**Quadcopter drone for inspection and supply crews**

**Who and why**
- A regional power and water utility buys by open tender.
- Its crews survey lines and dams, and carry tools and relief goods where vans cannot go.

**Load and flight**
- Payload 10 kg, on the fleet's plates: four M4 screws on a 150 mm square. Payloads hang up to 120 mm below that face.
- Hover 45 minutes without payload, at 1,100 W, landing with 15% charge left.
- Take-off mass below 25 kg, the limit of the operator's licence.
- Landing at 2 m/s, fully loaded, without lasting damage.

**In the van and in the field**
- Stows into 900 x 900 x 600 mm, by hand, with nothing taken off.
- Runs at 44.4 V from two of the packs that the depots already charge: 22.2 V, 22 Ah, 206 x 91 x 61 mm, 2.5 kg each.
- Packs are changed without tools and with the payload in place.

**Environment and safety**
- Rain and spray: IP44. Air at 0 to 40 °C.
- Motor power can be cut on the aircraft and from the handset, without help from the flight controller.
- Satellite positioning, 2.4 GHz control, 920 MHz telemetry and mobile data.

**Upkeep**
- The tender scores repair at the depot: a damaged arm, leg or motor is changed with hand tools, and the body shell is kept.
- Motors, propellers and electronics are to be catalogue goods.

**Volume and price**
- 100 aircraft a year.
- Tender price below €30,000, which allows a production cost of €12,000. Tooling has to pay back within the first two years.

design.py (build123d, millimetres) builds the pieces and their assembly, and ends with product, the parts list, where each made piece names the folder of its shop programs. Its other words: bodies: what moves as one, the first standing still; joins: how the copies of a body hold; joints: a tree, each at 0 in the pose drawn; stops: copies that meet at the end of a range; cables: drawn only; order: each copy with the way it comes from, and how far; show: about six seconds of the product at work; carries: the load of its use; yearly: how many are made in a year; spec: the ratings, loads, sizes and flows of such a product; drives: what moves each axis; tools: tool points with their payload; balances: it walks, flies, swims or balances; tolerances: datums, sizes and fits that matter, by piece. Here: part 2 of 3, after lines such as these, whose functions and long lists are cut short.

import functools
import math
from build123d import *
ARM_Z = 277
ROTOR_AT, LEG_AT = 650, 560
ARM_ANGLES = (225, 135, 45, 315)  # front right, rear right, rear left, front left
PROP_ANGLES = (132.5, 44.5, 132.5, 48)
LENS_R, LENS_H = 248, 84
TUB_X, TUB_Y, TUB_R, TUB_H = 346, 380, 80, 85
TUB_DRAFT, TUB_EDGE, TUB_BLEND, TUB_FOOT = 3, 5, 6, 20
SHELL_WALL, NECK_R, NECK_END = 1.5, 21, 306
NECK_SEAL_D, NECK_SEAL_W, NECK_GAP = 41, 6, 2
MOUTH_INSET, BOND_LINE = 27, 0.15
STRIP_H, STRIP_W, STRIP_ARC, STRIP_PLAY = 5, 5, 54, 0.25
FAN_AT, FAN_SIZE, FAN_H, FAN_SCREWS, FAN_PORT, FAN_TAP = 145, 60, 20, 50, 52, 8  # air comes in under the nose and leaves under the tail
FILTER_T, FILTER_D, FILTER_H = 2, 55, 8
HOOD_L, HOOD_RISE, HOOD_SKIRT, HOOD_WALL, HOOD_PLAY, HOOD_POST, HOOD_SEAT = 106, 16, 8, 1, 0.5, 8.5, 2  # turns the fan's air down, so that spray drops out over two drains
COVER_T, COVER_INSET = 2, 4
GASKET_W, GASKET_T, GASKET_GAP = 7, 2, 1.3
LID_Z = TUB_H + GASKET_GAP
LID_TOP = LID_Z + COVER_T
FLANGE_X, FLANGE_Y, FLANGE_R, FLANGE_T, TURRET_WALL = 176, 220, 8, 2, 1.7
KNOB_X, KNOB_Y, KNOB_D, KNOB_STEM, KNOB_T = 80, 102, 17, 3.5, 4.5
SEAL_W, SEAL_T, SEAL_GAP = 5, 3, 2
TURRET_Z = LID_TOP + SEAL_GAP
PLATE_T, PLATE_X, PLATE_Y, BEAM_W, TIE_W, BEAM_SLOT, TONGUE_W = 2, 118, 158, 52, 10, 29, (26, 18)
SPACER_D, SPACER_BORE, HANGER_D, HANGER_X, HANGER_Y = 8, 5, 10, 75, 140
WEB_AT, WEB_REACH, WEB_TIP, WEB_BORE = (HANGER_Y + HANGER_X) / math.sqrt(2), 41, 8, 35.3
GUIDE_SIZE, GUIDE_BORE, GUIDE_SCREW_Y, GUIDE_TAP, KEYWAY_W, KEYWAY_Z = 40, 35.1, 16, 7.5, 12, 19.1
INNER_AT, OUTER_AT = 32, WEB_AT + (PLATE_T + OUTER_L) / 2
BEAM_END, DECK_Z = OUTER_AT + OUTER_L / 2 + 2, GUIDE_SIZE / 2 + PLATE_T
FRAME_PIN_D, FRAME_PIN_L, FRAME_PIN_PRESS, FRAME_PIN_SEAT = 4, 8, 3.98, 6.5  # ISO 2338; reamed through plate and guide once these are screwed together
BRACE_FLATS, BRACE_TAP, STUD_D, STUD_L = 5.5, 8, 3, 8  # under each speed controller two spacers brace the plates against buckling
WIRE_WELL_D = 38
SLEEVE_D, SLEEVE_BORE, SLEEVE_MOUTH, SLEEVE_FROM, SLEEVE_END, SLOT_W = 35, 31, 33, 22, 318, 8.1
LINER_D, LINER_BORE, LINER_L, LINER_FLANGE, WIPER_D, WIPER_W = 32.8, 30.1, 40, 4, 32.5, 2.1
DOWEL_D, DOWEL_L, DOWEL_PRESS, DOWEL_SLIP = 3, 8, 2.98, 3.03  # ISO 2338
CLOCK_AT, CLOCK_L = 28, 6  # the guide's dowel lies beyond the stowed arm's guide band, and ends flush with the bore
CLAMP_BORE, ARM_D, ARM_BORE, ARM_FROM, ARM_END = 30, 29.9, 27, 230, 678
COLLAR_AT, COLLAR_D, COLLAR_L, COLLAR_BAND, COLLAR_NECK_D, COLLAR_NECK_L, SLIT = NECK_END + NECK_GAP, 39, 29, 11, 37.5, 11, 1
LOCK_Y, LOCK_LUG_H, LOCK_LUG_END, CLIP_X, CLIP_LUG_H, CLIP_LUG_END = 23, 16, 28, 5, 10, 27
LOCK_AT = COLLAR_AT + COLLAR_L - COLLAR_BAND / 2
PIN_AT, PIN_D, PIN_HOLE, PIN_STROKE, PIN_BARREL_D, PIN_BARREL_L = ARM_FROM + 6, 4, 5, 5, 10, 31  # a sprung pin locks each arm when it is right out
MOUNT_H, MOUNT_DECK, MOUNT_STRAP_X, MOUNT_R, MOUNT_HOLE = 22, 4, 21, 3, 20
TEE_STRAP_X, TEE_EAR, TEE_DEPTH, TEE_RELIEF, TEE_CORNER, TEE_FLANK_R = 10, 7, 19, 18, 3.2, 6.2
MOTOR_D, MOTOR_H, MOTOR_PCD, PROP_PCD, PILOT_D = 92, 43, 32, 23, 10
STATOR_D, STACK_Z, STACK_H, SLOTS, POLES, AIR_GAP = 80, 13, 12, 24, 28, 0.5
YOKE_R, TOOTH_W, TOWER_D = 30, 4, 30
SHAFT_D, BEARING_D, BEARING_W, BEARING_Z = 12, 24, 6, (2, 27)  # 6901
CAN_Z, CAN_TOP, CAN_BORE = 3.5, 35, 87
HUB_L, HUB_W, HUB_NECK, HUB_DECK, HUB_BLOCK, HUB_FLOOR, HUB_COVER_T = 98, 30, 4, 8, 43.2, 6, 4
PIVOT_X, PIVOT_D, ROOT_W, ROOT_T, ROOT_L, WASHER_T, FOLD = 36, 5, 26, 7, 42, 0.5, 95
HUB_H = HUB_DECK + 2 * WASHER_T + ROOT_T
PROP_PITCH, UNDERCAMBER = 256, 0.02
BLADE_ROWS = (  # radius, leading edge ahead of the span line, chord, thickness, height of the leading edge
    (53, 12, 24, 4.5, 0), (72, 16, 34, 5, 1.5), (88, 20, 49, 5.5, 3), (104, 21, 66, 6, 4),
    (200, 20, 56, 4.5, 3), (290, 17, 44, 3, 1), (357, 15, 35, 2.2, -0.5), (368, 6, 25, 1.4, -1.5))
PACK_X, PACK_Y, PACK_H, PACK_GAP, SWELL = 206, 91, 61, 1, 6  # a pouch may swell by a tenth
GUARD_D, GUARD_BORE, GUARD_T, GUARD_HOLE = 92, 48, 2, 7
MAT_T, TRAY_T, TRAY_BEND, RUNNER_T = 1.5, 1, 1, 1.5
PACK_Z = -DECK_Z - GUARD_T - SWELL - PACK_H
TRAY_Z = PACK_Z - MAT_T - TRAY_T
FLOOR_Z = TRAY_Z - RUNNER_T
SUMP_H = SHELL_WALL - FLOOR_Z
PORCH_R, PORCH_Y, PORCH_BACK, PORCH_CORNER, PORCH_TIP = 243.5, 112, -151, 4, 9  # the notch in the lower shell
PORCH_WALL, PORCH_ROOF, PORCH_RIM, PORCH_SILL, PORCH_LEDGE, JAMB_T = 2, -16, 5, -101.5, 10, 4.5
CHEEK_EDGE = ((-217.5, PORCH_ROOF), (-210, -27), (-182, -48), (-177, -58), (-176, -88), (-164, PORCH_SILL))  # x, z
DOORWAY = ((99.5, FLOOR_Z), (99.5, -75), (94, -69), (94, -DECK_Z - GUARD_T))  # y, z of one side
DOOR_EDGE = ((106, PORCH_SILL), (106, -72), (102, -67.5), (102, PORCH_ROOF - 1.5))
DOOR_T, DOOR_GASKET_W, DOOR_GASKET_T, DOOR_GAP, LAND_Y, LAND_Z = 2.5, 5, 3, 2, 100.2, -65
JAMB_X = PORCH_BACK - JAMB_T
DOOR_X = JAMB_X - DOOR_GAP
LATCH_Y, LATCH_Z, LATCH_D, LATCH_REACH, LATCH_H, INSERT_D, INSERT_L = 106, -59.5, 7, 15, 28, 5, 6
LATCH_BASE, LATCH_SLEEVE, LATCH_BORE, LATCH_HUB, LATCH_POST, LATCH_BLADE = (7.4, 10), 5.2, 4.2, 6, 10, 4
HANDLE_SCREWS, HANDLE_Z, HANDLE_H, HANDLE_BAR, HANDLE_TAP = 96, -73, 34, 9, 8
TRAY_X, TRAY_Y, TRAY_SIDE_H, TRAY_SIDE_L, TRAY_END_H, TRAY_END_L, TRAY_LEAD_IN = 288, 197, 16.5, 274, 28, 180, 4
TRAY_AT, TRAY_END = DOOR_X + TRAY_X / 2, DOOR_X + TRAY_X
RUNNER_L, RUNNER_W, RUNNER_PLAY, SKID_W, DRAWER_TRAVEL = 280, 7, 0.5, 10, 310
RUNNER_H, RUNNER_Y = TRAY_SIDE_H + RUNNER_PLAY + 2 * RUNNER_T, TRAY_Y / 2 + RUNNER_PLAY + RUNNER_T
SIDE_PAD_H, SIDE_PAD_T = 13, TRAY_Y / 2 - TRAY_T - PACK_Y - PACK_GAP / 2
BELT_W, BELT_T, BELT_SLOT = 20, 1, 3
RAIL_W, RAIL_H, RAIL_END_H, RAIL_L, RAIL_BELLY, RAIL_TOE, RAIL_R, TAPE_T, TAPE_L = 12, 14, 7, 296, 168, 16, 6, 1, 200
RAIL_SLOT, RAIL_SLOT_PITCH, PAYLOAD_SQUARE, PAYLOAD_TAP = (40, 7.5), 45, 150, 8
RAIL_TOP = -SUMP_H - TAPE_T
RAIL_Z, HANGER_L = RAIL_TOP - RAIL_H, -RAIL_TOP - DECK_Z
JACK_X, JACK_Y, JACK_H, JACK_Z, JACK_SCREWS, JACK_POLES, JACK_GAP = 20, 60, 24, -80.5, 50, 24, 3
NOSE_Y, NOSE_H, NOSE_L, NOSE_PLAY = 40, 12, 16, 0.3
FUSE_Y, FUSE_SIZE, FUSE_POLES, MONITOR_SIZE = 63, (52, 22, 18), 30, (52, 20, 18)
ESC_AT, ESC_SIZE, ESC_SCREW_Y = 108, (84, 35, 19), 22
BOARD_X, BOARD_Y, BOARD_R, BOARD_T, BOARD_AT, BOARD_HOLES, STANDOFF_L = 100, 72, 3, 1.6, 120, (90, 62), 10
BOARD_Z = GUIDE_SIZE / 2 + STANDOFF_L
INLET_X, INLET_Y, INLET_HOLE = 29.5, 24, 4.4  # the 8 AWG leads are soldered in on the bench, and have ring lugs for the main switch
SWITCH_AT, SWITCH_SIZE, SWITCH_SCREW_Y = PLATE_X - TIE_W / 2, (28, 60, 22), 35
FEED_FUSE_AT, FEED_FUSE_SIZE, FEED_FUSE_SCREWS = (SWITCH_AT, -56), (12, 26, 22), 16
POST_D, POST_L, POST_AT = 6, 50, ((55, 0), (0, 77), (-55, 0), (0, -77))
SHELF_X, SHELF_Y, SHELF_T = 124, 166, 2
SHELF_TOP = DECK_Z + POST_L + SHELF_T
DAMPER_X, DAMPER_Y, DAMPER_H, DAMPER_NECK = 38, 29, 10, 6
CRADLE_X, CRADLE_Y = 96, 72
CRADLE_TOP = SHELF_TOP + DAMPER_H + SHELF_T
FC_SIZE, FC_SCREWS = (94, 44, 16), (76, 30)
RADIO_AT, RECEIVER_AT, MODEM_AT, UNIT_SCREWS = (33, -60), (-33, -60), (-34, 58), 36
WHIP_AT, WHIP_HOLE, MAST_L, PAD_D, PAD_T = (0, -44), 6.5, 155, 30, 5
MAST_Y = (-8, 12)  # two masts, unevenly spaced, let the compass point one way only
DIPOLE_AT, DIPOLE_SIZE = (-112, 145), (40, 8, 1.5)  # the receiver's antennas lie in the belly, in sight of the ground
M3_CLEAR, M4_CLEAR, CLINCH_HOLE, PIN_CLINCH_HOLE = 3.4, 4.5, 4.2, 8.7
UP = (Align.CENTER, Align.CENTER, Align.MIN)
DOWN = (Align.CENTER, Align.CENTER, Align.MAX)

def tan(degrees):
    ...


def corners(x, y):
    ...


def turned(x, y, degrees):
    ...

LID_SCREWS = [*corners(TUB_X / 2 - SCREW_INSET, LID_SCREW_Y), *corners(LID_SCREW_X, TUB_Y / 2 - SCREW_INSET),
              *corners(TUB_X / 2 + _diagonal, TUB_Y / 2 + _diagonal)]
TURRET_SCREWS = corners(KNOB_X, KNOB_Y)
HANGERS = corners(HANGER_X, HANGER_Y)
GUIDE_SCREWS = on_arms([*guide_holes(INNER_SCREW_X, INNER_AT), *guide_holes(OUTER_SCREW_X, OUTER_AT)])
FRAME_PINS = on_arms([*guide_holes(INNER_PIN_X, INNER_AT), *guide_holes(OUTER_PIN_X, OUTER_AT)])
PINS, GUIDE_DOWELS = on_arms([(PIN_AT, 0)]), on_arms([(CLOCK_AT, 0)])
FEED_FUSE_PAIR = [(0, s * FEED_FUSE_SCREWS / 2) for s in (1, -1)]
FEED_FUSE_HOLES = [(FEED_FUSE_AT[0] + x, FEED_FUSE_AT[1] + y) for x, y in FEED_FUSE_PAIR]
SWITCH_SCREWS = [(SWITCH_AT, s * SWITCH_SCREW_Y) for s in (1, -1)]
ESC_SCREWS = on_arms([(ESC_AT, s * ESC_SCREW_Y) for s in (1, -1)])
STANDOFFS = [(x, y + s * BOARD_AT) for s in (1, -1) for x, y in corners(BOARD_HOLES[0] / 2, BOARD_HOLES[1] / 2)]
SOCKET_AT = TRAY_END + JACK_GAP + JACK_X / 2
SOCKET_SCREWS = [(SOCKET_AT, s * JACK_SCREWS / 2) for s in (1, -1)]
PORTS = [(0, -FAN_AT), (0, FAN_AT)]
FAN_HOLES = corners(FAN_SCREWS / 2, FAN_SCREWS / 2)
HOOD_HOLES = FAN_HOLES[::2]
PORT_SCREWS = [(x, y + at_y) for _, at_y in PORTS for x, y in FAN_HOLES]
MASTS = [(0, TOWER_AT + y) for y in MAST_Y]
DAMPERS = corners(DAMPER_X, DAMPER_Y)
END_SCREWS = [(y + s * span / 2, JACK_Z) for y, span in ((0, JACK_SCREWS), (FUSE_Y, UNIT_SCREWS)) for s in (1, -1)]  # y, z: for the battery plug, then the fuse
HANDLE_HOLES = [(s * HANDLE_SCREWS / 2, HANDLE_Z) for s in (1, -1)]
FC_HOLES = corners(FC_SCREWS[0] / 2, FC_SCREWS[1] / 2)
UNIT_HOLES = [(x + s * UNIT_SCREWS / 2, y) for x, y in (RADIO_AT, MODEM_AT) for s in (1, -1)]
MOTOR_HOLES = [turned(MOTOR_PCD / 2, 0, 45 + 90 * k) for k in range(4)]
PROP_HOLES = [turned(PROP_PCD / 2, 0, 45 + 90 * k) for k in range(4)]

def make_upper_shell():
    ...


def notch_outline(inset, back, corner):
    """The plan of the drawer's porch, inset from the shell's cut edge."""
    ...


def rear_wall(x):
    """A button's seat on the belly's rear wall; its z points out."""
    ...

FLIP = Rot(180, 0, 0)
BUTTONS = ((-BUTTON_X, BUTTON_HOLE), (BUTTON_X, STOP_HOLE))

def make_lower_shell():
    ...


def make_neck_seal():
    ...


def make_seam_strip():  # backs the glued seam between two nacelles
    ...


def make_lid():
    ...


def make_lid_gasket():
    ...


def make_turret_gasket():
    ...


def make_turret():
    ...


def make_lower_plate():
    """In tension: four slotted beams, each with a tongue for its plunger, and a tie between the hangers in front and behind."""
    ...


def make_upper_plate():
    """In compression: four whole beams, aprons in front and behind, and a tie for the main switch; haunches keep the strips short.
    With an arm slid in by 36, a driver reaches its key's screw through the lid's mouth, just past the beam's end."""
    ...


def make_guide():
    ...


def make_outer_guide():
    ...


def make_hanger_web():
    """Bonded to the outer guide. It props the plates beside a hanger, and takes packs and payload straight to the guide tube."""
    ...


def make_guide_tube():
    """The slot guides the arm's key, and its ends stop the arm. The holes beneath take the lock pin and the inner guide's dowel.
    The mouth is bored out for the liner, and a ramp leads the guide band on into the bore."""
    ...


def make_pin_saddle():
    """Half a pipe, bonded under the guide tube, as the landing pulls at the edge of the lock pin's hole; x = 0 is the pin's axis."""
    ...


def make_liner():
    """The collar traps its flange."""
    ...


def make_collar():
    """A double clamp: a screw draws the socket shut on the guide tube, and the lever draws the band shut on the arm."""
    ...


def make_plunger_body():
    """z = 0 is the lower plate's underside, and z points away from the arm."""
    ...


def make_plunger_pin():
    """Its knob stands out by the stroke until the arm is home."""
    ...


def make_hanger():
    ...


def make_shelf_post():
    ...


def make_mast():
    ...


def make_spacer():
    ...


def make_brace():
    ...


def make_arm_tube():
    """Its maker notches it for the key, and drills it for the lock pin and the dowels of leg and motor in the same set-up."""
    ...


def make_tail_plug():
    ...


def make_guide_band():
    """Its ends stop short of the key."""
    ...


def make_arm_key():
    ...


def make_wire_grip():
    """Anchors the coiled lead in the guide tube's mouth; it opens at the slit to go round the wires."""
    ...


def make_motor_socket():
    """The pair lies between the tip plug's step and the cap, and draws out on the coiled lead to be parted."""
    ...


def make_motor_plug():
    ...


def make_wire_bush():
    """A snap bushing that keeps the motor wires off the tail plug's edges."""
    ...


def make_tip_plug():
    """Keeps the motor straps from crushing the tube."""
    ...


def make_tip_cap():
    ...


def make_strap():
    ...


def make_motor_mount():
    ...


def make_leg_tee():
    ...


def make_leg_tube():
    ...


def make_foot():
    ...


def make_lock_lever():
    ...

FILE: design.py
# ================================================================ motor
def make_motor_base():
    with BuildPart() as base:
        Cylinder(MOTOR_D / 2, 2.5, align=UP)
        with PolarLocations(30, 6, 30):
            Cylinder(8, 2.5, align=UP, mode=Mode.SUBTRACT)
        with Locations((0, 0, 1.3)), PolarLocations(MOTOR_D / 2, 4, 45):
            Box(6, 8, 2, align=UP, mode=Mode.SUBTRACT)
        Cylinder(MOTOR_PCD / 2 + 4, STACK_Z, align=UP)
        Cylinder(TOWER_D / 2, BEARING_Z[1] + BEARING_W, align=UP)
        Hole(BEARING_D / 2 - 1.5)
        Cylinder(BEARING_D / 2, BEARING_Z[0] + BEARING_W, align=UP, mode=Mode.SUBTRACT)
        with Locations((0, 0, BEARING_Z[1])):
            Cylinder(BEARING_D / 2, BEARING_W, align=UP, mode=Mode.SUBTRACT)
        with Locations(*MOTOR_HOLES):
            Cylinder(2, 8, align=UP, mode=Mode.SUBTRACT)
    return base.part


def make_motor_stator():
    with BuildPart() as stack:
        with BuildSketch(Plane.XY.offset(STACK_Z)):
            Circle(STATOR_D / 2)
            Circle(STATOR_D / 2 - 1.2, mode=Mode.SUBTRACT)
            with PolarLocations(STATOR_D / 2, SLOTS, 180 / SLOTS):
                Rectangle(4, 2, mode=Mode.SUBTRACT)
            with PolarLocations(YOKE_R - 1, SLOTS):
                Rectangle(STATOR_D / 2 - YOKE_R + 0.4, TOOTH_W, align=(Align.MIN, Align.CENTER))
            Circle(YOKE_R)
            with PolarLocations(22, 8):
                Circle(5, mode=Mode.SUBTRACT)
            Circle(TOWER_D / 2, mode=Mode.SUBTRACT)
        extrude(amount=STACK_H)
    return stack.part


def make_motor_windings():
    with BuildPart() as coil:
        with BuildSketch(Plane.YZ.offset(YOKE_R + 0.3)):
            with Locations((0, STACK_Z + STACK_H / 2)):
                SlotOverall(STACK_H + 7, 7.4, rotation=90)
                Rectangle(TOOTH_W, STACK_H, mode=Mode.SUBTRACT)
        extrude(amount=8)
    with BuildPart() as windings:
        with BuildSketch(Plane.XY.offset(STACK_Z - 4.5)):
            Circle(YOKE_R + 4)
            Circle(YOKE_R + 1.5, mode=Mode.SUBTRACT)
        extrude(amount=2)
        with PolarLocations(0, SLOTS):
            add(coil.part)
    return windings.part


def make_motor_magnet_ring():
    with BuildPart() as can:
        with BuildSketch(Plane.XY.offset(CAN_Z)):
            Circle(MOTOR_D / 2)
            Circle(CAN_BORE / 2, mode=Mode.SUBTRACT)
        extrude(amount=CAN_TOP - CAN_Z)
        with Locations((0, 0, STACK_Z)), PolarLocations(STATOR_D / 2 + AIR_GAP, POLES):
            Box(3.5, 7, STACK_H, align=(Align.MIN, Align.CENTER, Align.MIN))
    return can.part


def make_motor_bell():
    """The closed top with its ring of air slots, the shaft and its retaining cap."""
    seat = BEARING_Z[1] + BEARING_W
    with BuildPart() as bell:
        with BuildSketch(Plane.XZ):
            Polygon((0, 0.5), (7.5, 0.5), (7.5, BEARING_Z[0]), (SHAFT_D / 2, BEARING_Z[0]), (SHAFT_D / 2, seat), (7.5, seat), (7.5, CAN_TOP),
                    (16, CAN_TOP), (20, MOTOR_H - 3.5), (CAN_BORE / 2, CAN_TOP + 1), (CAN_BORE / 2, CAN_TOP), (MOTOR_D / 2, CAN_TOP),
                    (MOTOR_D / 2, CAN_TOP + 2), (MOTOR_D / 2 - 1.5, CAN_TOP + 3.5), (17, MOTOR_H), (PILOT_D / 2, MOTOR_H), (PILOT_D / 2, MOTOR_H + 3), (0, MOTOR_H + 3), align=None)
        revolve(axis=Axis.Z)
        with BuildSketch(Plane.XY.offset(CAN_TOP)), PolarLocations(CAN_BORE / 2 - 2, 8):
            SlotOverall(14, 2.5, rotation=90)
        extrude(amount=MOTOR_H, mode=Mode.SUBTRACT)
        with Locations(*[(x, y, MOTOR_H) for x, y in PROP_HOLES]):
            Cylinder(1.5, MOTOR_H - CAN_TOP, align=DOWN, mode=Mode.SUBTRACT)
    return bell.part


def ring(outer, inner, height):
    with BuildPart() as part:
        Cylinder(outer / 2, height, align=UP)
        Hole(inner / 2)
    return part.part


def make_bearing_inner_ring():
    return ring(15.8, SHAFT_D, BEARING_W)


def make_bearing_outer_ring():
    return ring(BEARING_D, 16.4, BEARING_W)


# ================================================================ propeller
def make_propeller_hub():
    with BuildPart() as hub:
        Cylinder(HUB_W / 2 + 1, HUB_NECK, align=UP)
        with BuildSketch(Plane.XY.offset(HUB_NECK)):
            SlotOverall(HUB_L - 4, HUB_W)
        extrude(amount=HUB_DECK - HUB_NECK)
        with Locations((0, 0, HUB_DECK)):
            Box(HUB_BLOCK, HUB_W, HUB_H - HUB_DECK, align=UP)
        with BuildSketch(Plane.XY.offset(HUB_FLOOR)):
            RectangleRounded(34, 23, 3)
        extrude(amount=HUB_H, mode=Mode.SUBTRACT)
        Hole(PILOT_D / 2)
        with Locations(*PROP_HOLES):
            Hole(M3_CLEAR / 2)
        with Locations((PIVOT_X, 0), (-PIVOT_X, 0)):
            Hole(2)
    return hub.part


def make_hub_cover():
    with BuildPart() as cover:
        with BuildSketch():
            Ellipse(HUB_L / 2, HUB_W / 2 + 2.5)
            SlotOverall(54, 23, mode=Mode.SUBTRACT)
        extrude(amount=HUB_COVER_T)
        chamfer(cover.faces().sort_by(Axis.Z)[-1].outer_wire().edges(), 1.2)
        with Locations((PIVOT_X, 0, HUB_COVER_T), (-PIVOT_X, 0, HUB_COVER_T)):
            CounterBoreHole(PIVOT_D / 2, 4.5, 2)
    return cover.part


def make_pivot_bolt():
    """A shoulder bolt; z = 0 is the hub's deck."""
    grip = HUB_H - HUB_DECK + HUB_COVER_T - 2
    with BuildPart() as bolt:
        Cylinder(2, HUB_DECK - HUB_NECK, align=DOWN)
        Cylinder(PIVOT_D / 2 - 0.02, grip, align=UP)
        with Locations((0, 0, grip)):
            Cylinder(4.2, 2.4, align=UP)
        with BuildSketch(Plane.XY.offset(grip + 0.4)):
            RegularPolygon(1.5, 6, major_radius=False)
        extrude(amount=2, mode=Mode.SUBTRACT)
    return bolt.part


def make_friction_washer():
    return ring(20, PIVOT_D, WASHER_T)


def aerofoil(radius, lead, chord, thick, rise, hand):
    """A cambered section, set at the angle that the pitch gives there; near the root it flattens into the tab."""
    share = min(1, (radius - 45) / 55)
    angle = share * math.degrees(math.atan(PROP_PITCH / (2 * math.pi * max(radius, BLADE_ROWS[3][0]))))

    def spot(along, up):
        y, z = turned(-along * chord, up * thick + share * UNDERCAMBER * chord * 4 * along * (1 - along), angle)
        return (radius - PIVOT_X, hand * (lead + y), rise + z)

    back = [spot(*p) for p in ((0, 0), (0.04, 0.36), (0.15, 0.66), (0.35, 0.8), (0.65, 0.6), (1, 0.06))]
    face = [spot(*p) for p in ((0, 0), (0.04, -0.2), (0.15, -0.26), (0.35, -0.2), (0.65, -0.06), (1, -0.08))]
    return Face(Wire([Edge.make_spline([Vector(p) for p in back]), Edge.make_line(back[-1], face[-1]), Edge.make_spline([Vector(p) for p in face[::-1]])]))


def blade(hand):
    sections = [aerofoil(*row, hand) for row in BLADE_ROWS]
    with BuildPart() as part:
        loft(sections[:4])
        loft(sections[3:7])
        loft(sections[6:])
        with BuildSketch():
            Circle(ROOT_W / 2)
            Rectangle(ROOT_L, ROOT_W, align=(Align.MIN, Align.CENTER))
            Circle(PIVOT_D / 2, mode=Mode.SUBTRACT)
        extrude(amount=ROOT_T / 2, both=True)
    return part.part


def make_blade_ccw():
    return blade(1)


def make_blade_cw():
    return blade(-1)


# ================================================================ battery bay
def both_sides(side):
    return Polygon(*side, *[(-y, z) for y, z in side[::-1]], align=None)


def make_porch():
    """Lines the notch in the lower shell, and is bonded in with a fillet. Its ledge lies under the shell's floor; the door seals on its jambs and stops on two lands."""
    top = PORCH_ROOF + PORCH_RIM
    with BuildPart() as porch:
        extrude(Pos(0, 0, PORCH_SILL) * notch_outline(BOND_LINE, PORCH_BACK - BOND_LINE, PORCH_CORNER), amount=top - PORCH_SILL)
        extrude(Pos(0, 0, PORCH_SILL) * notch_outline(PORCH_WALL, JAMB_X, 3), amount=PORCH_ROOF - PORCH_SILL, mode=Mode.SUBTRACT)
        with Locations((0, 0, PORCH_ROOF + SHELL_WALL)):
            Cylinder(PORCH_R - PORCH_WALL, PORCH_RIM, align=UP, mode=Mode.SUBTRACT)
        with BuildSketch(Plane.XZ):
            Polygon((-LENS_R, PORCH_SILL), *CHEEK_EDGE[::-1], (-LENS_R, PORCH_ROOF), align=None)
        extrude(amount=PORCH_Y, both=True, mode=Mode.SUBTRACT)
        with BuildSketch(Plane.YZ.offset(JAMB_X)):
            both_sides(DOORWAY)
        extrude(amount=JAMB_T, mode=Mode.SUBTRACT)
        with Locations((PORCH_BACK - 1, 0, -SUMP_H - BOND_LINE)):
            Box(PORCH_LEDGE + 1, TRAY_Y, PORCH_WALL, align=(Align.MIN, Align.CENTER, Align.MAX))
        with BuildSketch(Plane.YZ.offset(JAMB_X)), Locations((0, LAND_Z)):
            Rectangle(2 * (PORCH_Y - PORCH_WALL), PORCH_ROOF - LAND_Z, align=(Align.CENTER, Align.MIN))
            Rectangle(2 * LAND_Y, PORCH_ROOF - LAND_Z, align=(Align.CENTER, Align.MIN), mode=Mode.SUBTRACT)
        extrude(amount=-DOOR_GAP)
        for y in (RUNNER_W / 2 - DOORWAY[0][0], 0, DOORWAY[0][0] - RUNNER_W / 2):  # ramps lift the tray onto the runners and the skid
            with BuildSketch(Plane.XZ.offset(y)):
                Polygon((JAMB_X, FLOOR_Z), (PORCH_BACK - BOND_LINE, FLOOR_Z), (PORCH_BACK - BOND_LINE, TRAY_Z - 0.2), align=None)
            extrude(amount=RUNNER_W / 2, both=True)
        with Locations(Plane.YZ.offset(DOOR_X)), Locations((LATCH_Y, LATCH_Z), (-LATCH_Y, LATCH_Z)):
            Cylinder(INSERT_D / 2, DOOR_GAP + JAMB_T, align=UP, mode=Mode.SUBTRACT)
    return porch.part


def make_door():
    with BuildPart() as door:
        with BuildSketch() as outline:
            both_sides(DOOR_EDGE)
            fillet(outline.vertices(), 3)
        extrude(amount=DOOR_T)
        with Locations(*HANDLE_HOLES):
            Hole(M4_CLEAR / 2)
    return door.part


def make_door_gasket():
    with BuildSketch() as doorway:
        both_sides(DOORWAY)
    with BuildPart() as band:
        with BuildSketch():
            offset(doorway.sketch, 0.5 + DOOR_GASKET_W)
            offset(doorway.sketch, 0.5, mode=Mode.SUBTRACT)
        extrude(amount=DOOR_GASKET_T)
    return band.part


def make_handle():
    with BuildPart() as handle:
        with BuildSketch(Plane.XZ):
            RectangleRounded(HANDLE_SCREWS + HANDLE_BAR, 2 * HANDLE_H, 2 * HANDLE_BAR)
            RectangleRounded(HANDLE_SCREWS - HANDLE_BAR, 2 * (HANDLE_H - HANDLE_BAR), HANDLE_BAR, mode=Mode.SUBTRACT)
            Rectangle(2 * HANDLE_SCREWS, HANDLE_H, align=(Align.CENTER, Align.MIN), mode=Mode.INTERSECT)
        extrude(amount=HANDLE_BAR / 2 + 1, both=True)
        with GridLocations(HANDLE_SCREWS, 0, 2, 1):
            Cylinder(2, HANDLE_TAP, align=UP, mode=Mode.SUBTRACT)
    return handle.part


def make_latch_post():
    """z = 0 is the porch's land. A cap screw goes straight down it; its base lies along the porch's cheek, which clocks the detents."""
    with BuildPart() as post:
        Box(*LATCH_BASE, DOOR_T, align=UP)
        Cylinder(LATCH_SLEEVE / 2, LATCH_POST, align=UP)
        with Locations((0, 0, LATCH_POST)):
            Cylinder(LATCH_D / 2, LATCH_POST - DOOR_T - LATCH_HUB - 0.1, align=DOWN)
        Hole(LATCH_BORE / 2)
    return post.part


def make_latch_wing():
    """Shut, it lies level over the door; open, it points up. Its bevelled edge draws the door home, and its grip stands beside the screw."""
    with BuildPart() as wing:
        with BuildSketch():
            with Locations(((LATCH_REACH - LATCH_D / 2) / 2, 0)):
                SlotOverall(LATCH_REACH + LATCH_D / 2, LATCH_D)
        extrude(amount=LATCH_HUB)
        chamfer(wing.edges().group_by(Axis.Z)[0], 0.6)
        with BuildSketch(Plane.XY.offset(LATCH_HUB)), Locations((LATCH_REACH - 0.5, 0)):
            RectangleRounded(LATCH_REACH - LATCH_D / 2 - 1.5, LATCH_BLADE, 1.5, align=(Align.MAX, Align.CENTER))
        extrude(amount=LATCH_H - LATCH_HUB)
        fillet(wing.edges().group_by(Axis.Z)[-1], 1)
        Hole(LATCH_SLEEVE / 2 + 0.03)
    return wing.part


def make_runner():
    """A channel that holds the tray's side wall from below, beside and above."""
    with BuildPart() as runner:
        Box(RUNNER_L, RUNNER_H, RUNNER_W, align=(Align.MIN, Align.CENTER, Align.MIN))
        with Locations((0, 0, RUNNER_T)):
            Box(RUNNER_L, RUNNER_H - 2 * RUNNER_T, RUNNER_W, align=(Align.MIN, Align.CENTER, Align.MIN), mode=Mode.SUBTRACT)
    return runner.part


def make_skid():
    """Carries the middle of the tray."""
    with BuildPart() as skid:
        with BuildSketch():
            Rectangle(RUNNER_L, SKID_W)
        extrude(amount=RUNNER_T)
    return skid.part


def make_screw_guard():
    """Sinks the frame's inner screw heads, so that a swollen pack meets a smooth face."""
    with BuildPart() as guard:
        add(ring(GUARD_D, GUARD_BORE, GUARD_T))
        with Locations(*[p for p in GUIDE_SCREWS if math.hypot(*p) < GUARD_D / 2]):
            Hole(GUARD_HOLE / 2)
    return guard.part


PACKS = [(0, s * (PACK_Y + PACK_GAP) / 2) for s in (1, -1)]
TRAY_WINDOWS = ((49, 90, 72), (-49, 90, 72), (-131, 36, 76))  # x, length, width


def make_battery_tray():
    outer = TRAY_BEND + TRAY_T
    with BuildPart() as tray:
        with BuildSketch():
            Rectangle(TRAY_X - 2 * outer, TRAY_Y - 2 * outer)
            for _, y in PACKS:
                for x, length, width in TRAY_WINDOWS:
                    with Locations((x - TRAY_AT, y)):
                        RectangleRounded(length, width, 6, mode=Mode.SUBTRACT)
                with Locations(*[(s * (PACK_X + BELT_SLOT) / 2 - TRAY_AT, y) for s in (1, -1)]):
                    SlotOverall(BELT_W + 4, BELT_SLOT, rotation=90, mode=Mode.SUBTRACT)
        extrude(amount=TRAY_T)
        for plane, span, height, length in ((Plane.XZ, TRAY_X, TRAY_END_H, TRAY_END_L), (Plane.YZ, TRAY_Y, TRAY_SIDE_H, TRAY_SIDE_L)):
            with BuildSketch(plane):
                RectangleRounded(span, 3 * height, outer, align=(Align.CENTER, Align.MIN))
                with Locations((0, TRAY_T)):
                    RectangleRounded(span - 2 * TRAY_T, 3 * height, TRAY_BEND, align=(Align.CENTER, Align.MIN), mode=Mode.SUBTRACT)
                Rectangle(span, 2 * height, mode=Mode.INTERSECT)
                Rectangle(span - 2 * outer, 2 * height, mode=Mode.SUBTRACT)
            extrude(amount=length / 2, both=True)
            chamfer([e for e in tray.edges().filter_by(GeomType.LINE) if abs(e.center().Z - height) < 0.01 and e.length < 2 * TRAY_T], TRAY_LEAD_IN)
        with BuildSketch(Plane.YZ), Locations((0, -TRAY_Z)):
            with Locations(*END_SCREWS):
                Circle(M3_CLEAR / 2)
            with Locations((0, JACK_Z)):
                Rectangle(NOSE_Y + 2 * NOSE_PLAY, NOSE_H + 2 * NOSE_PLAY)
        extrude(amount=TRAY_X / 2, mode=Mode.SUBTRACT)
        with BuildSketch(Plane.YZ), Locations((0, -TRAY_Z)), Locations(*HANDLE_HOLES):
            Circle(M4_CLEAR / 2)
        extrude(amount=-TRAY_X / 2, mode=Mode.SUBTRACT)
    return tray.part


def rail_outline():
    """A rail from the side: deep between the payload's screws, and tapering to the hangers."""
    with BuildSketch(Plane.YZ) as outline:
        both_sides(((RAIL_BELLY / 2, 0), (RAIL_L / 2 - RAIL_TOE, RAIL_H - RAIL_END_H), (RAIL_L / 2, RAIL_H - RAIL_END_H), (RAIL_L / 2, RAIL_H)))
        fillet(outline.vertices().filter_by(lambda v: abs(v.X) < RAIL_L / 2 - 1), RAIL_R)
    return outline.sketch


def make_payload_rail():
    """Two rails give the payload face: four M4 on a 150 square. The threads are blind, so a screw that is too long stops on metal, short of the packs."""
    with BuildPart() as rail:
        extrude(rail_outline(), amount=RAIL_W / 2, both=True)
        with BuildSketch(Plane.YZ), Locations((0, RAIL_H / 2)), GridLocations(RAIL_SLOT_PITCH, 0, 3, 1):
            SlotOverall(*RAIL_SLOT)
        extrude(amount=RAIL_W / 2, both=True, mode=Mode.SUBTRACT)
        with GridLocations(0, 2 * HANGER_Y, 1, 2):
            Hole(M4_CLEAR / 2)
        with GridLocations(0, PAYLOAD_SQUARE, 1, 2):
            Cylinder(2, PAYLOAD_TAP, align=UP, mode=Mode.SUBTRACT)
    return rail.part


def slab(x, y, thickness):
    with BuildPart() as part:
        with BuildSketch():
            Rectangle(x, y)
        extrude(amount=thickness)
    return part.part


def make_rail_tape():
    """Bonds the shell's floor to a rail, and yields as the two grow apart."""
    return slab(RAIL_W, TAPE_L, TAPE_T)


def make_battery():
    with BuildPart() as pack:
        Box(PACK_X, PACK_Y, PACK_H, align=UP)
        fillet(pack.edges().filter_by(Axis.X), 4)
    return pack.part


def make_battery_mat():
    """Self-adhesive mats and side pads line the tray, so that no metal meets a pouch."""
    return slab(PACK_X, PACK_Y, MAT_T)


def make_side_pad():
    return slab(PACK_X, SIDE_PAD_H, SIDE_PAD_T)


def make_battery_strap():
    """Lengthwise round one pack, through two slots in the tray's floor."""
    height = TRAY_T + MAT_T + PACK_H
    with BuildPart() as strap:
        with BuildSketch(Plane.XZ), Locations((0, height / 2)):
            RectangleRounded(PACK_X + 2 * BELT_T, height + 2 * BELT_T, BELT_T)
            Rectangle(PACK_X, height, mode=Mode.SUBTRACT)
        extrude(amount=BELT_W / 2, both=True)
    return strap.part


JACK_TAP = 8
JACK_PAIR = [(0, s * JACK_SCREWS / 2) for s in (1, -1)]


def make_battery_socket():
    """The fixed half of the drawer connector, on the sump's floor. Its contacts float, and its mouth has a lead-in."""
    with BuildPart() as socket:
        Box(JACK_X, JACK_Y, JACK_Z + JACK_H / 2 - FLOOR_Z, align=UP)
        with BuildSketch(Plane.YZ.offset(-JACK_X / 2)), Locations((0, JACK_Z - FLOOR_Z)):
            Rectangle(NOSE_Y + 2 * NOSE_PLAY, NOSE_H + 2 * NOSE_PLAY)
        extrude(amount=NOSE_L - 2, mode=Mode.SUBTRACT)
        chamfer(socket.faces().sort_by(Axis.X)[0].inner_wires()[0].edges(), 1)
        with Locations(*JACK_PAIR):
            Cylinder(1.5, JACK_TAP, align=UP, mode=Mode.SUBTRACT)
    return socket.part


def make_battery_plug():
    """The drawer's half; x = 0 is the inside of the tray's end wall."""
    with BuildPart() as plug:
        Box(JACK_X, JACK_Y, JACK_H - 2 * TRAY_BEND, align=(Align.MAX, Align.CENTER, Align.CENTER))
        Box(NOSE_L, NOSE_Y, NOSE_H, align=(Align.MIN, Align.CENTER, Align.CENTER))
        chamfer(plug.faces().sort_by(Axis.X)[-1].edges(), 1)
        with Locations(Plane.YZ), GridLocations(JACK_SCREWS, 0, 2, 1):
            Cylinder(1.5, JACK_TAP, align=DOWN, mode=Mode.SUBTRACT)
    return plug.part


# ================================================================ electronics
def board():
    with BuildPart() as part:
        with BuildSketch():
            RectangleRounded(BOARD_X, BOARD_Y, BOARD_R)
            with GridLocations(*BOARD_HOLES, 2, 2):
                Circle(1.6, mode=Mode.SUBTRACT)
        extrude(amount=BOARD_T)
    return part.part


def make_distribution_board():
    with BuildPart() as part:
        add(board())
        with Locations((INLET_X, INLET_Y), (-INLET_X, INLET_Y)):
            Hole(INLET_HOLE / 2)
    return part.part


def make_regulator_board():
    return board()


SHELF_WINDOW, SHELF_PORT, SHELF_PORT_AT = (60, 40, 6), (40, 28, 6), (34, 58)
LEAD_HOLE, SIGNAL_HOLES, FIVE_HOLE, COAX_HOLE = 9, corners(55, 14), (-16, -42), (0, -60)
LEAD_HOLES = [*SIGNAL_HOLES, FIVE_HOLE, COAX_HOLE, MODEM_AT]

def make_avionics_shelf():
    with BuildPart() as shelf:
        with BuildSketch():
            RectangleRounded(SHELF_X, SHELF_Y, 8)
            RectangleRounded(*SHELF_WINDOW, mode=Mode.SUBTRACT)
            with Locations(SHELF_PORT_AT):
                RectangleRounded(*SHELF_PORT, mode=Mode.SUBTRACT)
        extrude(amount=SHELF_T)
        with Locations(*POST_AT, *UNIT_HOLES, *MASTS):
            Hole(M3_CLEAR / 2)
        with Locations(*DAMPERS):
            Hole(DAMPER_NECK / 2)
        with Locations(WHIP_AT):
            Hole(WHIP_HOLE / 2)
        with Locations(*LEAD_HOLES):
            Hole(LEAD_HOLE / 2)
    return shelf.part


def make_controller_plate():
    with BuildPart() as plate:
        with BuildSketch():
            RectangleRounded(CRADLE_X, CRADLE_Y, 6)
        extrude(amount=SHELF_T)
        with Locations(*FC_HOLES):
            Hole(M3_CLEAR / 2)
        with Locations(*DAMPERS):
            Hole(DAMPER_NECK / 2)
    return plate.part


def make_damper():
    with BuildPart() as damper:
        with BuildSketch(Plane.XZ):
            half = [(4.5, DAMPER_H / 2), (DAMPER_NECK / 2, DAMPER_H / 2), (DAMPER_NECK / 2, DAMPER_H / 2 + SHELF_T), (4, DAMPER_H / 2 + SHELF_T),
                    (3, DAMPER_H / 2 + SHELF_T + 1.5), (1.5, DAMPER_H / 2 + SHELF_T + 1.5)]
            Polygon((6, 0), *half, *[(x, -z) for x, z in half[::-1]], align=None)
        revolve(axis=Axis.Z)
    return damper.part


def make_speed_controller():
    length, width, height = ESC_SIZE
    with BuildPart() as esc:
        Box(length, width, height, align=UP)
        with Locations((0, 0, height)), GridLocations(0, 5, 1, 6):
            Box(length - 16, 2.5, 3, align=DOWN, mode=Mode.SUBTRACT)
        with BuildSketch():
            SlotOverall(2 * ESC_SCREW_Y + 8, 10, rotation=90)
        extrude(amount=3)
        with Locations((0, ESC_SCREW_Y), (0, -ESC_SCREW_Y)):
            Hole(M3_CLEAR / 2)
    return esc.part


UNIT_TAP, GNSS_SEAT = 8, 2
RADIO_SIZE, RECEIVER_SIZE, MODEM_SIZE, GNSS_SIZE, WHIP_L = (50, 30, 13), (46, 24, 12), (48, 36, 14), (46, 16), 130
UNIT_PAIR = [(UNIT_SCREWS / 2, 0), (-UNIT_SCREWS / 2, 0)]


def case(size, holes=()):
    with BuildPart() as unit:
        Box(*size, align=UP)
        fillet(unit.edges().filter_by(Axis.Z), 2.5)
        if holes:
            with Locations(*holes):
                Cylinder(1.5, UNIT_TAP, align=UP, mode=Mode.SUBTRACT)
    return unit.part


def make_flight_controller():
    with BuildPart() as unit:
        add(case(FC_SIZE, FC_HOLES))
        with Locations((0, 0, FC_SIZE[2])):
            add(case((38, 38, 20)))
    return unit.part


def make_telemetry_radio():
    return case(RADIO_SIZE, UNIT_PAIR)


def make_main_fuse():
    return case(FUSE_SIZE, UNIT_PAIR)


def make_avionics_fuse():
    return case(FEED_FUSE_SIZE, FEED_FUSE_PAIR)


def make_cell_monitor():
    return case(MONITOR_SIZE)


def make_main_switch():
    with BuildPart() as unit:
        add(case(SWITCH_SIZE))
        with BuildSketch():
            SlotOverall(2 * SWITCH_SCREW_Y + 8, 10, rotation=90)
        extrude(amount=3)
        with Locations((0, SWITCH_SCREW_Y), (0, -SWITCH_SCREW_Y)):
            Hole(M3_CLEAR / 2)
    return unit.part


def make_fan():
    with BuildPart() as fan:
        with BuildSketch():
            RectangleRounded(FAN_SIZE, FAN_SIZE, 4)
            Circle(FAN_SIZE / 2 - 1.5, mode=Mode.SUBTRACT)
            Circle(13)
            with PolarLocations(21, 4):
                Rectangle(17, 2.5)
        extrude(amount=FAN_H)
        with Locations(*FAN_HOLES), Locations((0, 0, 0), (0, 0, FAN_H - FAN_TAP)):
            Cylinder(1.5, FAN_TAP, align=UP, mode=Mode.SUBTRACT)
    return fan.part


def make_fan_hood():
    """z = 0 is the fan's top. The air meets the roof, goes down at both ends and leaves under the skirt, along the belly's floor."""
    width = FAN_SIZE + 2 * HOOD_PLAY
    with BuildPart() as hood:
        for wall, mode in ((HOOD_WALL, Mode.ADD), (0, Mode.SUBTRACT)):
            with BuildSketch(Plane.XY.offset(-HOOD_SKIRT)):
                RectangleRounded(HOOD_L + 2 * wall, width + 2 * wall, 4 + wall)
            extrude(amount=HOOD_SKIRT + HOOD_RISE + wall, mode=mode)
        with Locations(*HOOD_HOLES):
            Cylinder(HOOD_POST / 2, HOOD_RISE, align=UP)
            with Locations((0, 0, HOOD_RISE + HOOD_WALL)):
                CounterBoreHole(M3_CLEAR / 2, HOOD_POST / 2 - HOOD_WALL, HOOD_RISE + HOOD_WALL - HOOD_SEAT)
    return hood.part


def make_fan_filter():
    with BuildPart() as guard:
        with BuildSketch():
            RectangleRounded(FAN_SIZE, FAN_SIZE, 4)
        extrude(amount=FILTER_T)
        Cylinder(FILTER_D / 2, FILTER_H, align=UP)
        fillet(guard.edges().sort_by(Axis.Z)[-1], 1)
        Cylinder(FAN_PORT / 2, FILTER_H - FILTER_T, align=UP, mode=Mode.SUBTRACT)
        with BuildSketch():
            Circle(FAN_PORT / 2 - 1)
            with GridLocations(5, 0, 9, 1):
                Rectangle(1.2, FAN_PORT, mode=Mode.SUBTRACT)
        extrude(amount=FILTER_H, mode=Mode.SUBTRACT)
        with Locations(*FAN_HOLES):
            Hole(M3_CLEAR / 2)
    return guard.part


def make_receiver_antenna():
    return slab(*DIPOLE_SIZE)


def make_modem():
    return case(MODEM_SIZE, UNIT_PAIR)


def make_receiver():
    return case(RECEIVER_SIZE)


def make_satellite_receiver():
    with BuildPart() as unit:
        Cylinder(GNSS_SIZE[0] / 2, GNSS_SIZE[1], align=UP)
        fillet(unit.edges().sort_by(Axis.Z)[-1], 5)
        with Locations(*[(0, y, GNSS_SIZE[1]) for y in MAST_Y]):
            CounterBoreHole(M3_CLEAR / 2, 3.25, GNSS_SIZE[1] - GNSS_SEAT)
    return unit.part


def make_mast_pad():
    """The tower's roof squeezes it, so that the mast cannot ring at the rotors' speed."""
    with BuildPart() as pad:
        Cylinder(PAD_D / 2, PAD_T, align=UP)
    return pad.part


def make_antenna():
    """A whip on an SMA bulkhead, 1/4-36."""
    with BuildPart() as whip:
        Cylinder(4.5, 20, align=UP)
        Cylinder(3, WHIP_L, align=UP)
        fillet(whip.edges().sort_by(Axis.Z)[-1], 2.5)
        Cylinder(6.35 / 2, 8, align=DOWN)
    return whip.part


BUTTON_L = 22


def make_arming_button():
    with BuildPart() as button:
        Cylinder(7.5, 2, align=UP)
        chamfer(button.edges().sort_by(Axis.Z)[-1], 1)
        Cylinder(4.5, 3.5, align=UP)
        Cylinder(6, BUTTON_L, align=DOWN)
    return button.part


def make_stop_button():
    with BuildPart() as button:
        Cylinder(10, 3, align=UP)
        Cylinder(6, 8, align=UP)
        with Locations((0, 0, 8)):
            Cylinder(12, 7, align=UP)
        fillet(button.edges().sort_by(Axis.Z)[-1], 4)
        Cylinder(8, BUTTON_L, align=DOWN)
    return button.part


# ================================================================ fasteners
def hex_key_socket(across, top, depth):
    with BuildSketch(Plane.XY.offset(top), mode=Mode.PRIVATE) as hexagon:
        RegularPolygon(across / 2, 6, major_radius=False)
    extrude(hexagon.sketch, amount=-depth, mode=Mode.SUBTRACT)


def button_screw(d, length):
    """ISO 7380."""
    head, height, key = {3: (5.7, 1.65, 2), 4: (7.6, 2.2, 2.5)}[d]
    with BuildPart() as screw:
        with BuildSketch(Plane.XZ):
            with BuildLine():
                Polyline((0.21 * head, height), (0, height), (0, -length), (d / 2, -length), (d / 2, 0), (head / 2, 0), (head / 2, 0.15 * height))
                RadiusArc((head / 2, 0.15 * height), (0.21 * head, height), -0.55 * head)
            make_face()
        revolve(axis=Axis.Z)
        hex_key_socket(key, height, 0.6 * height)
    return screw.part


def cap_screw(d, length):
    """ISO 4762."""
    head, key = {3: (5.5, 2.5), 4: (7, 3)}[d]
    with BuildPart() as screw:
        Cylinder(head / 2, d, align=UP)
        Cylinder(d / 2, length, align=DOWN)
        hex_key_socket(key, d, 0.55 * d)
    return screw.part


def make_star_knob():
    with BuildPart() as knob:
        Cylinder(4.5, KNOB_STEM, align=UP)
        with BuildSketch(Plane.XY.offset(KNOB_STEM)) as star:
            Circle(KNOB_D / 2)
            with PolarLocations(KNOB_D / 2 + 0.5, 4, 45):
                Circle(4, mode=Mode.SUBTRACT)
            fillet(star.vertices(), 1.2)
        extrude(amount=KNOB_T)
        Cylinder(2, 10, align=DOWN)
    return knob.part


def make_dowel(d=DOWEL_D, length=DOWEL_L):
    with BuildPart() as dowel:
        Cylinder(d / 2, length, align=UP)
        chamfer(dowel.edges().filter_by(GeomType.CIRCLE), d / 10)
    return dowel.part


def make_stud():
    """Self-clinching; its head lies flush, so that a swollen pack meets a smooth face."""
    with BuildPart() as stud:
        Cylinder(STUD_D / 2, STUD_L, align=UP)
    return stud.part


def make_insert():
    with BuildPart() as insert:
        Cylinder(INSERT_D / 2, INSERT_L, align=DOWN)
        Hole(2)
    return insert.part


def make_lock_nut():
    """ISO 10511, M3."""
    with BuildPart() as nut:
        add(panel_nut(3, 5.5, 2.4))
        add(ring(5.2, 3, 4))
    return nut.part


LID_BOSS, TURRET_BOSS, NUT_TAP = SHELL_WALL + GASKET_GAP, COVER_T + SEAL_GAP, 2.5


def bonded_nut(d, boss):
    """Closed at its end and bonded behind the panel. The cover seats on its boss, which sets the gasket's squeeze."""
    with BuildPart() as nut:
        Cylinder(6, 1, align=DOWN)
        with Locations((0, 0, boss)):
            Cylinder(d / 2 + 1.5, NUT_TAP * d + 1, align=DOWN)
            Cylinder(d / 2, NUT_TAP * d, align=DOWN, mode=Mode.SUBTRACT)
    return nut.part


def panel_nut(d, across, height):
    with BuildPart() as nut:
        with BuildSketch():
            RegularPolygon(across / 2, 6, major_radius=False)
            Circle(d / 2, mode=Mode.SUBTRACT)
        extrude(amount=height)
    return nut.part


def clinch_nut(d, shank, body, height):
    with BuildPart() as nut:
        Cylinder(body / 2, height, align=UP)
        Cylinder(shank / 2, 0.9, align=DOWN)
        Hole(d / 2)
    return nut.part


def make_standoff():
    return ring(CLINCH_HOLE, 3, STANDOFF_L)


def make_wiper():
    with BuildPart() as wiper:
        Torus(CLAMP_BORE / 2 + 0.75, 0.75)
    return wiper.part


def make_well_grommet():
    """z = 0 is the panel's underside."""
    with BuildPart() as grommet:
        with BuildSketch(Plane.XZ):
            with Locations((WIRE_WELL_D / 2 + 0.25, PLATE_T / 2)):
                RectangleRounded(6.5, PLATE_T + 4, 1.5)
            with Locations((WIRE_WELL_D / 2, 0)):
                Rectangle(4, PLATE_T, align=Align.MIN, mode=Mode.SUBTRACT)
        revolve(axis=Axis.Z)
    return grommet.part


# ================================================================ places
BODY = Pos(0, 0, ARM_Z)
ARMS = [BODY * Rot(0, 0, a) for a in ARM_ANGLES]
MOTORS = [arm * Pos(ROTOR_AT, 0, MOUNT_H) for arm in ARMS]
ROTORS = [motor * Rot(0, 0, p - a) for motor, p, a in zip(MOTORS, PROP_ANGLES, ARM_ANGLES)]
HUBS = [rotor * Pos(0, 0, MOTOR_H) for rotor in ROTORS]
PIVOTS = [[hub * Rot(0, 0, t) * Pos(PIVOT_X, 0, 0) for t in (0, 180)] for hub in HUBS]
TEES = [arm * Pos(LEG_AT, 0, 0) * Rot(0, 0, 180 * (a < 180)) for arm, a in zip(ARMS, ARM_ANGLES)]  # every pinch lug points forward
STRAPS = [[*(arm * Pos(ROTOR_AT + s * MOUNT_STRAP_X, 0, 0) * FLIP for s in (1, -1)), *(arm * Pos(LEG_AT + s * TEE_STRAP_X, 0, 0) for s in (1, -1))] for arm in ARMS]
PLUNGERS = [arm * Pos(PIN_AT, 0, -DECK_Z) * FLIP for arm in ARMS]
ALONG_X, OUTWARD = Location(Plane.YZ), Rot(0, -90, 0)  # z of a piece turned to +x, and to -x
LATCHES = [BODY * Pos(DOOR_X, s * LATCH_Y, LATCH_Z) * OUTWARD * Rot(0, 0, -90 * s) for s in (1, -1)]
ARMING, STOP = (BODY * rear_wall(x) for x, _ in BUTTONS)
RAILS = [(s * HANGER_X, 0) for s in (1, -1)]
BELLY_IN, END_WALL, REAR_WALL = SHELL_WALL - TUB_H, TRAY_END - TRAY_T, SHELL_WALL * (1 + tan(TUB_DRAFT))
FAN_TOP = BODY * Pos(*PORTS[0], BELLY_IN + FAN_H)


def at(points, z):
    return [BODY * Pos(x, y, z) for x, y in points]


if __name__ == "__main__":
    m3x8, long_m3, m4x10, m4x16 = button_screw(3, 8), button_screw(3, 10), button_screw(4, 10), cap_screw(4, 16)
    m3x10, m3x12, tie_screw, dowel, lock_nut, insert = cap_screw(3, 10), cap_screw(3, 12), cap_screw(4, 55), make_dowel(), make_lock_nut(), make_insert()
    guide, guide_tube, liner, wiper, collar, lever = make_guide(), make_guide_tube(), make_liner(), make_wiper(), make_collar(), make_lock_lever()
    neck_seal, wire_grip, plunger_body, plunger_pin, band, key = make_neck_seal(), make_wire_grip(), make_plunger_body(), make_plunger_pin(), make_guide_band(), make_arm_key()
    arm_tube, tail_plug, tip_plug, tip_cap, bush = make_arm_tube(), make_tail_plug(), make_tip_plug(), make_tip_cap(), make_wire_bush()
    strap, mount, tee, leg_tube, foot, socket, plug = make_strap(), make_motor_mount(), make_leg_tee(), make_leg_tube(), make_foot(), make_motor_socket(), make_motor_plug()
    base, stator, windings, magnets, bell = make_motor_base(), make_motor_stator(), make_motor_windings(), make_motor_magnet_ring(), make_motor_bell()
    inner_ring, outer_ring = make_bearing_inner_ring(), make_bearing_outer_ring()
    hub, hub_cover, pivot_bolt, washer, ccw, cw = make_propeller_hub(), make_hub_cover(), make_pivot_bolt(), make_friction_washer(), make_blade_ccw(), make_blade_cw()
    strip, spacer, hanger, post, mast, rail, tape = make_seam_strip(), make_spacer(), make_hanger(), make_shelf_post(), make_mast(), make_payload_rail(), make_rail_tape()
    pack, belt, mat, side_pad, runner, latch_post, latch_wing = make_battery(), make_battery_strap(), make_battery_mat(), make_side_pad(), make_runner(), make_latch_post(), make_latch_wing()
    esc, damper, fan_filter, dipole, web, saddle = make_speed_controller(), make_damper(), make_fan_filter(), make_receiver_antenna(), make_hanger_web(), make_pin_saddle()
    lid_nut, turret_nut, standoff, star_knob = bonded_nut(3, LID_BOSS), bonded_nut(4, TURRET_BOSS), make_standoff(), make_star_knob()
    outer_guide, brace, stud, frame_pin, guide_dowel = make_outer_guide(), make_brace(), make_stud(), make_dowel(FRAME_PIN_D, FRAME_PIN_L), make_dowel(length=CLOCK_L)
    m3_clinch, m6_clinch = clinch_nut(3, CLINCH_HOLE, 6.3, 1.5), clinch_nut(6, PIN_CLINCH_HOLE, 11, 4)
    assembly = Compound(children=[
        BODY * Pos(0, 0, -DECK_Z) * make_lower_plate(),  # Lower plate-1
        BODY * Pos(0, 0, DECK_Z - PLATE_T) * make_upper_plate(),  # Upper plate-1
        *[arm * Pos(INNER_AT, 0, 0) * guide for arm in ARMS],  # Guide
        *[arm * Pos(OUTER_AT, 0, 0) * outer_guide for arm in ARMS],  # Outer guide
        *[arm * Pos(SLEEVE_FROM, 0, 0) * guide_tube for arm in ARMS],  # Guide tube
        *[arm * Pos(WEB_AT, 0, 0) * Rot(0, 0, 180 * (a % 180 > 90)) * Pos(-PLATE_T / 2, 0, 0) * ALONG_X * web for arm, a in zip(ARMS, ARM_ANGLES)],  # Hanger web
        *[arm * Pos(PIN_AT, 0, 0) * saddle for arm in ARMS],  # Pin saddle
        *[p * guide_dowel for p in at(GUIDE_DOWELS, -SLEEVE_BORE / 2 - CLOCK_L)],  # Guide dowel
        *[arm * Pos(SLEEVE_FROM, 0, 0) * wire_grip for arm in ARMS],  # Wire grip
        *[arm * Pos(NECK_END - NECK_SEAL_W, 0, 0) * ALONG_X * neck_seal for arm in ARMS],  # Neck seal
        *[p * m6_clinch for p in PLUNGERS],  # Plunger nut
        *[p * plunger_body for p in PLUNGERS],  # Plunger body
        *[p * plunger_pin for p in PLUNGERS],  # Plunger pin
        *[arm * Pos(SLEEVE_END, 0, 0) * liner for arm in ARMS],  # Liner
        *[arm * Pos(SLEEVE_END + LINER_FLANGE - WIPER_W / 2, 0, 0) * ALONG_X * wiper for arm in ARMS],  # Wiper
        *[arm * Pos(COLLAR_AT, 0, 0) * collar for arm in ARMS],  # Collar
        *[arm * Pos(COLLAR_AT + CLIP_X, LOCK_Y, CLIP_LUG_H / 2) * m3x10 for arm in ARMS],  # Collar screw, thread lock
        *[arm * Pos(LOCK_AT, LOCK_Y, LOCK_LUG_H / 2) * lever for arm in ARMS],  # Lock lever
        *[p * FLIP * m3x8 for p in at(GUIDE_SCREWS, -DECK_Z)],  # Lower frame screw, thread lock
        *[p * m3x8 for p in at(GUIDE_SCREWS, DECK_Z)],  # Upper frame screw, thread lock
        *[p * frame_pin for p in at(FRAME_PINS, -DECK_Z)],  # Lower frame dowel
        *[p * frame_pin for p in at(FRAME_PINS, DECK_Z - FRAME_PIN_L)],  # Upper frame dowel
        *[p * stud for p in at(ESC_SCREWS, -DECK_Z)],  # Brace stud
        *[arm * Pos(ESC_AT, s * ESC_SCREW_Y, -GUIDE_SIZE / 2) * brace for arm in ARMS for s in (1, -1)],  # Brace
        *[p * spacer for p in at(HANGERS, -GUIDE_SIZE / 2)],  # Spacer
        BODY * Pos(0, 0, -DECK_Z - GUARD_T) * make_screw_guard(),  # Screw guard-1
        *[p * hanger for p in at(HANGERS, RAIL_TOP)],  # Hanger
        *[p * tie_screw for p in at(HANGERS, DECK_Z)],  # Hanger screw, thread lock
        BODY * make_upper_shell(),  # Upper shell-1
        BODY * FLIP * make_lower_shell(),  # Lower shell-1
        *[BODY * Rot(0, 0, 90 * k) * Pos(0, 0, -STRIP_H / 2) * strip for k in range(4)],  # Seam strip
        *[p * lid_nut for p in at(LID_SCREWS, TUB_H - SHELL_WALL)],  # Lid nut
        BODY * Pos(0, 0, TUB_H) * make_lid_gasket(),  # Lid gasket-1
        BODY * Pos(0, 0, LID_Z) * make_lid(),  # Lid-1
        *[p * m3x8 for p in at(LID_SCREWS, LID_TOP)],  # Lid screw
        *[p * turret_nut for p in at(TURRET_SCREWS, LID_Z)],  # Turret nut
        BODY * Pos(0, 0, LID_TOP) * make_turret_gasket(),  # Turret gasket-1
        BODY * Pos(0, 0, TURRET_Z) * make_turret(),  # Turret-1
        *[p * Rot(0, 0, 20) * star_knob for p in at(TURRET_SCREWS, TURRET_Z + FLANGE_T)],  # Star knob
        ARMING * make_arming_button(),  # Arming button-1
        ARMING * Pos(0, 0, -REAR_WALL) * FLIP * panel_nut(12, 14, 2.5),  # Button nut-1
        STOP * make_stop_button(),  # Stop button-1
        STOP * Pos(0, 0, -REAR_WALL) * FLIP * panel_nut(16, 19, 3),  # Stop button nut-1
        BODY * Pos(*PORTS[0], BELLY_IN) * make_fan(),  # Fan-1
        FAN_TOP * make_fan_hood(),  # Fan hood-1
        *[FAN_TOP * Pos(x, y, HOOD_SEAT) * m3x8 for x, y in HOOD_HOLES],  # Hood screw
        *[p * FLIP * fan_filter for p in at(PORTS, -TUB_H)],  # Fan filter
        *[p * FLIP * long_m3 for p in at(PORT_SCREWS, -TUB_H - FILTER_T)],  # Filter screw
        *[p * lock_nut for p in at(PORT_SCREWS[4:], BELLY_IN)],  # Filter nut
        *[BODY * Pos(DIPOLE_AT[0], s * DIPOLE_AT[1], BELLY_IN) * Rot(0, 0, 90 * (s > 0)) * dipole for s in (-1, 1)],  # Receiver antenna
        *[p * tape for p in at(RAILS, RAIL_TOP)],  # Rail tape
        *[p * rail for p in at(RAILS, RAIL_Z)],  # Payload rail
        *[p * FLIP * m4x16 for p in at(HANGERS, RAIL_TOP - RAIL_END_H)],  # Rail screw, thread lock
        BODY * make_porch(),  # Porch-1
        *[p * insert for p in LATCHES],  # Latch insert
        *[p * latch_post for p in LATCHES],  # Latch post
        *[p * Pos(0, 0, DOOR_T) * latch_wing for p in LATCHES],  # Latch wing
        *[p * Pos(0, 0, LATCH_POST) * m4x16 for p in LATCHES],  # Latch screw
        *[BODY * Pos(PORCH_BACK, s * RUNNER_Y, FLOOR_Z + RUNNER_H / 2) * Rot(90 * s, 0, 0) * runner for s in (1, -1)],  # Runner
        BODY * Pos(PORCH_BACK + RUNNER_L / 2, 0, FLOOR_Z) * make_skid(),  # Skid-1
        BODY * Pos(SOCKET_AT, 0, FLOOR_Z) * make_battery_socket(),  # Battery socket-1
        *[p * FLIP * m3x8 for p in at(SOCKET_SCREWS, -SUMP_H)],  # Socket screw
        BODY * Pos(TRAY_AT, 0, TRAY_Z) * make_battery_tray(),  # Battery tray-1
        BODY * Pos(DOOR_X - DOOR_T, 0, 0) * ALONG_X * make_door(),  # Door-1
        BODY * Pos(DOOR_X, 0, 0) * ALONG_X * make_door_gasket(),  # Door gasket-1
        BODY * Pos(DOOR_X - DOOR_T, 0, HANDLE_Z) * OUTWARD * Rot(0, 0, 90) * make_handle(),  # Handle-1
        *[BODY * Pos(DOOR_X + TRAY_T, y, z) * ALONG_X * m4x10 for y, z in HANDLE_HOLES],  # Handle screw
        *[p * mat for p in at(PACKS, PACK_Z - MAT_T)],  # Battery mat
        *[BODY * Pos(0, s * (TRAY_Y / 2 - TRAY_T), TRAY_Z + TRAY_T + TRAY_BEND + SIDE_PAD_H / 2) * Rot(90 * s, 0, 0) * side_pad for s in (1, -1)],  # Side pad
        *[p * pack for p in at(PACKS, PACK_Z)],  # Battery
        *[p * belt for p in at(PACKS, TRAY_Z)],  # Battery strap
        BODY * Pos(END_WALL, 0, JACK_Z) * make_battery_plug(),  # Battery plug-1
        BODY * Pos(END_WALL, FUSE_Y, JACK_Z) * OUTWARD * Rot(0, 0, 90) * make_main_fuse(),  # Main fuse-1
        BODY * Pos(END_WALL, -FUSE_Y, JACK_Z) * OUTWARD * Rot(0, 0, 90) * make_cell_monitor(),  # Cell monitor-1
        *[BODY * Pos(TRAY_END, y, z) * ALONG_X * m3x8 for y, z in END_SCREWS],  # Tray screw
        BODY * Pos(0, 0, GUIDE_SIZE / 2) * make_well_grommet(),  # Well grommet-1
        BODY * Pos(SWITCH_AT, 0, DECK_Z) * make_main_switch(),  # Main switch-1
        *[arm * Pos(ESC_AT, 0, DECK_Z) * esc for arm in ARMS],  # Speed controller
        *[p * long_m3 for p in at(ESC_SCREWS, DECK_Z + 3)],  # Controller screw
        *[p * FLIP * m3_clinch for p in at(SWITCH_SCREWS, GUIDE_SIZE / 2)],  # Clinch nut
        *[p * m3x8 for p in at(SWITCH_SCREWS, DECK_Z + 3)],  # Switch screw
        BODY * Pos(*FEED_FUSE_AT, DECK_Z) * make_avionics_fuse(),  # Avionics fuse-1
        *[p * FLIP * m3x8 for p in at(FEED_FUSE_HOLES, GUIDE_SIZE / 2)],  # Fuse screw
        *[p * standoff for p in at(STANDOFFS, GUIDE_SIZE / 2)],  # Standoff
        BODY * Pos(0, BOARD_AT, BOARD_Z) * make_distribution_board(),  # Distribution board-1
        BODY * Pos(0, -BOARD_AT, BOARD_Z) * make_regulator_board(),  # Regulator board-1
        *[p * m3x8 for p in at(STANDOFFS, BOARD_Z + BOARD_T)],  # Board screw
        *[p * post for p in at(POST_AT, DECK_Z)],  # Shelf post
        *[p * FLIP * m3x8 for p in at(POST_AT, GUIDE_SIZE / 2)],  # Post screw, thread lock
        BODY * Pos(0, 0, SHELF_TOP - SHELF_T) * make_avionics_shelf(),  # Avionics shelf-1
        *[p * m3x8 for p in at(POST_AT, SHELF_TOP)],  # Shelf screw
        *[p * damper for p in at(DAMPERS, SHELF_TOP + DAMPER_H / 2)],  # Damper
        BODY * Pos(0, 0, CRADLE_TOP - SHELF_T) * make_controller_plate(),  # Controller plate-1
        BODY * Pos(0, 0, CRADLE_TOP) * make_flight_controller(),  # Flight controller-1
        *[p * FLIP * m3x8 for p in at(FC_HOLES, CRADLE_TOP - SHELF_T)],  # Flight controller screw
        BODY * Pos(*RADIO_AT, SHELF_TOP) * make_telemetry_radio(),  # Telemetry radio-1
        BODY * Pos(*MODEM_AT, SHELF_TOP) * make_modem(),  # Modem-1
        BODY * Pos(*RECEIVER_AT, SHELF_TOP) * make_receiver(),  # Receiver-1
        *[p * mast for p in at(MASTS, SHELF_TOP)],  # Mast
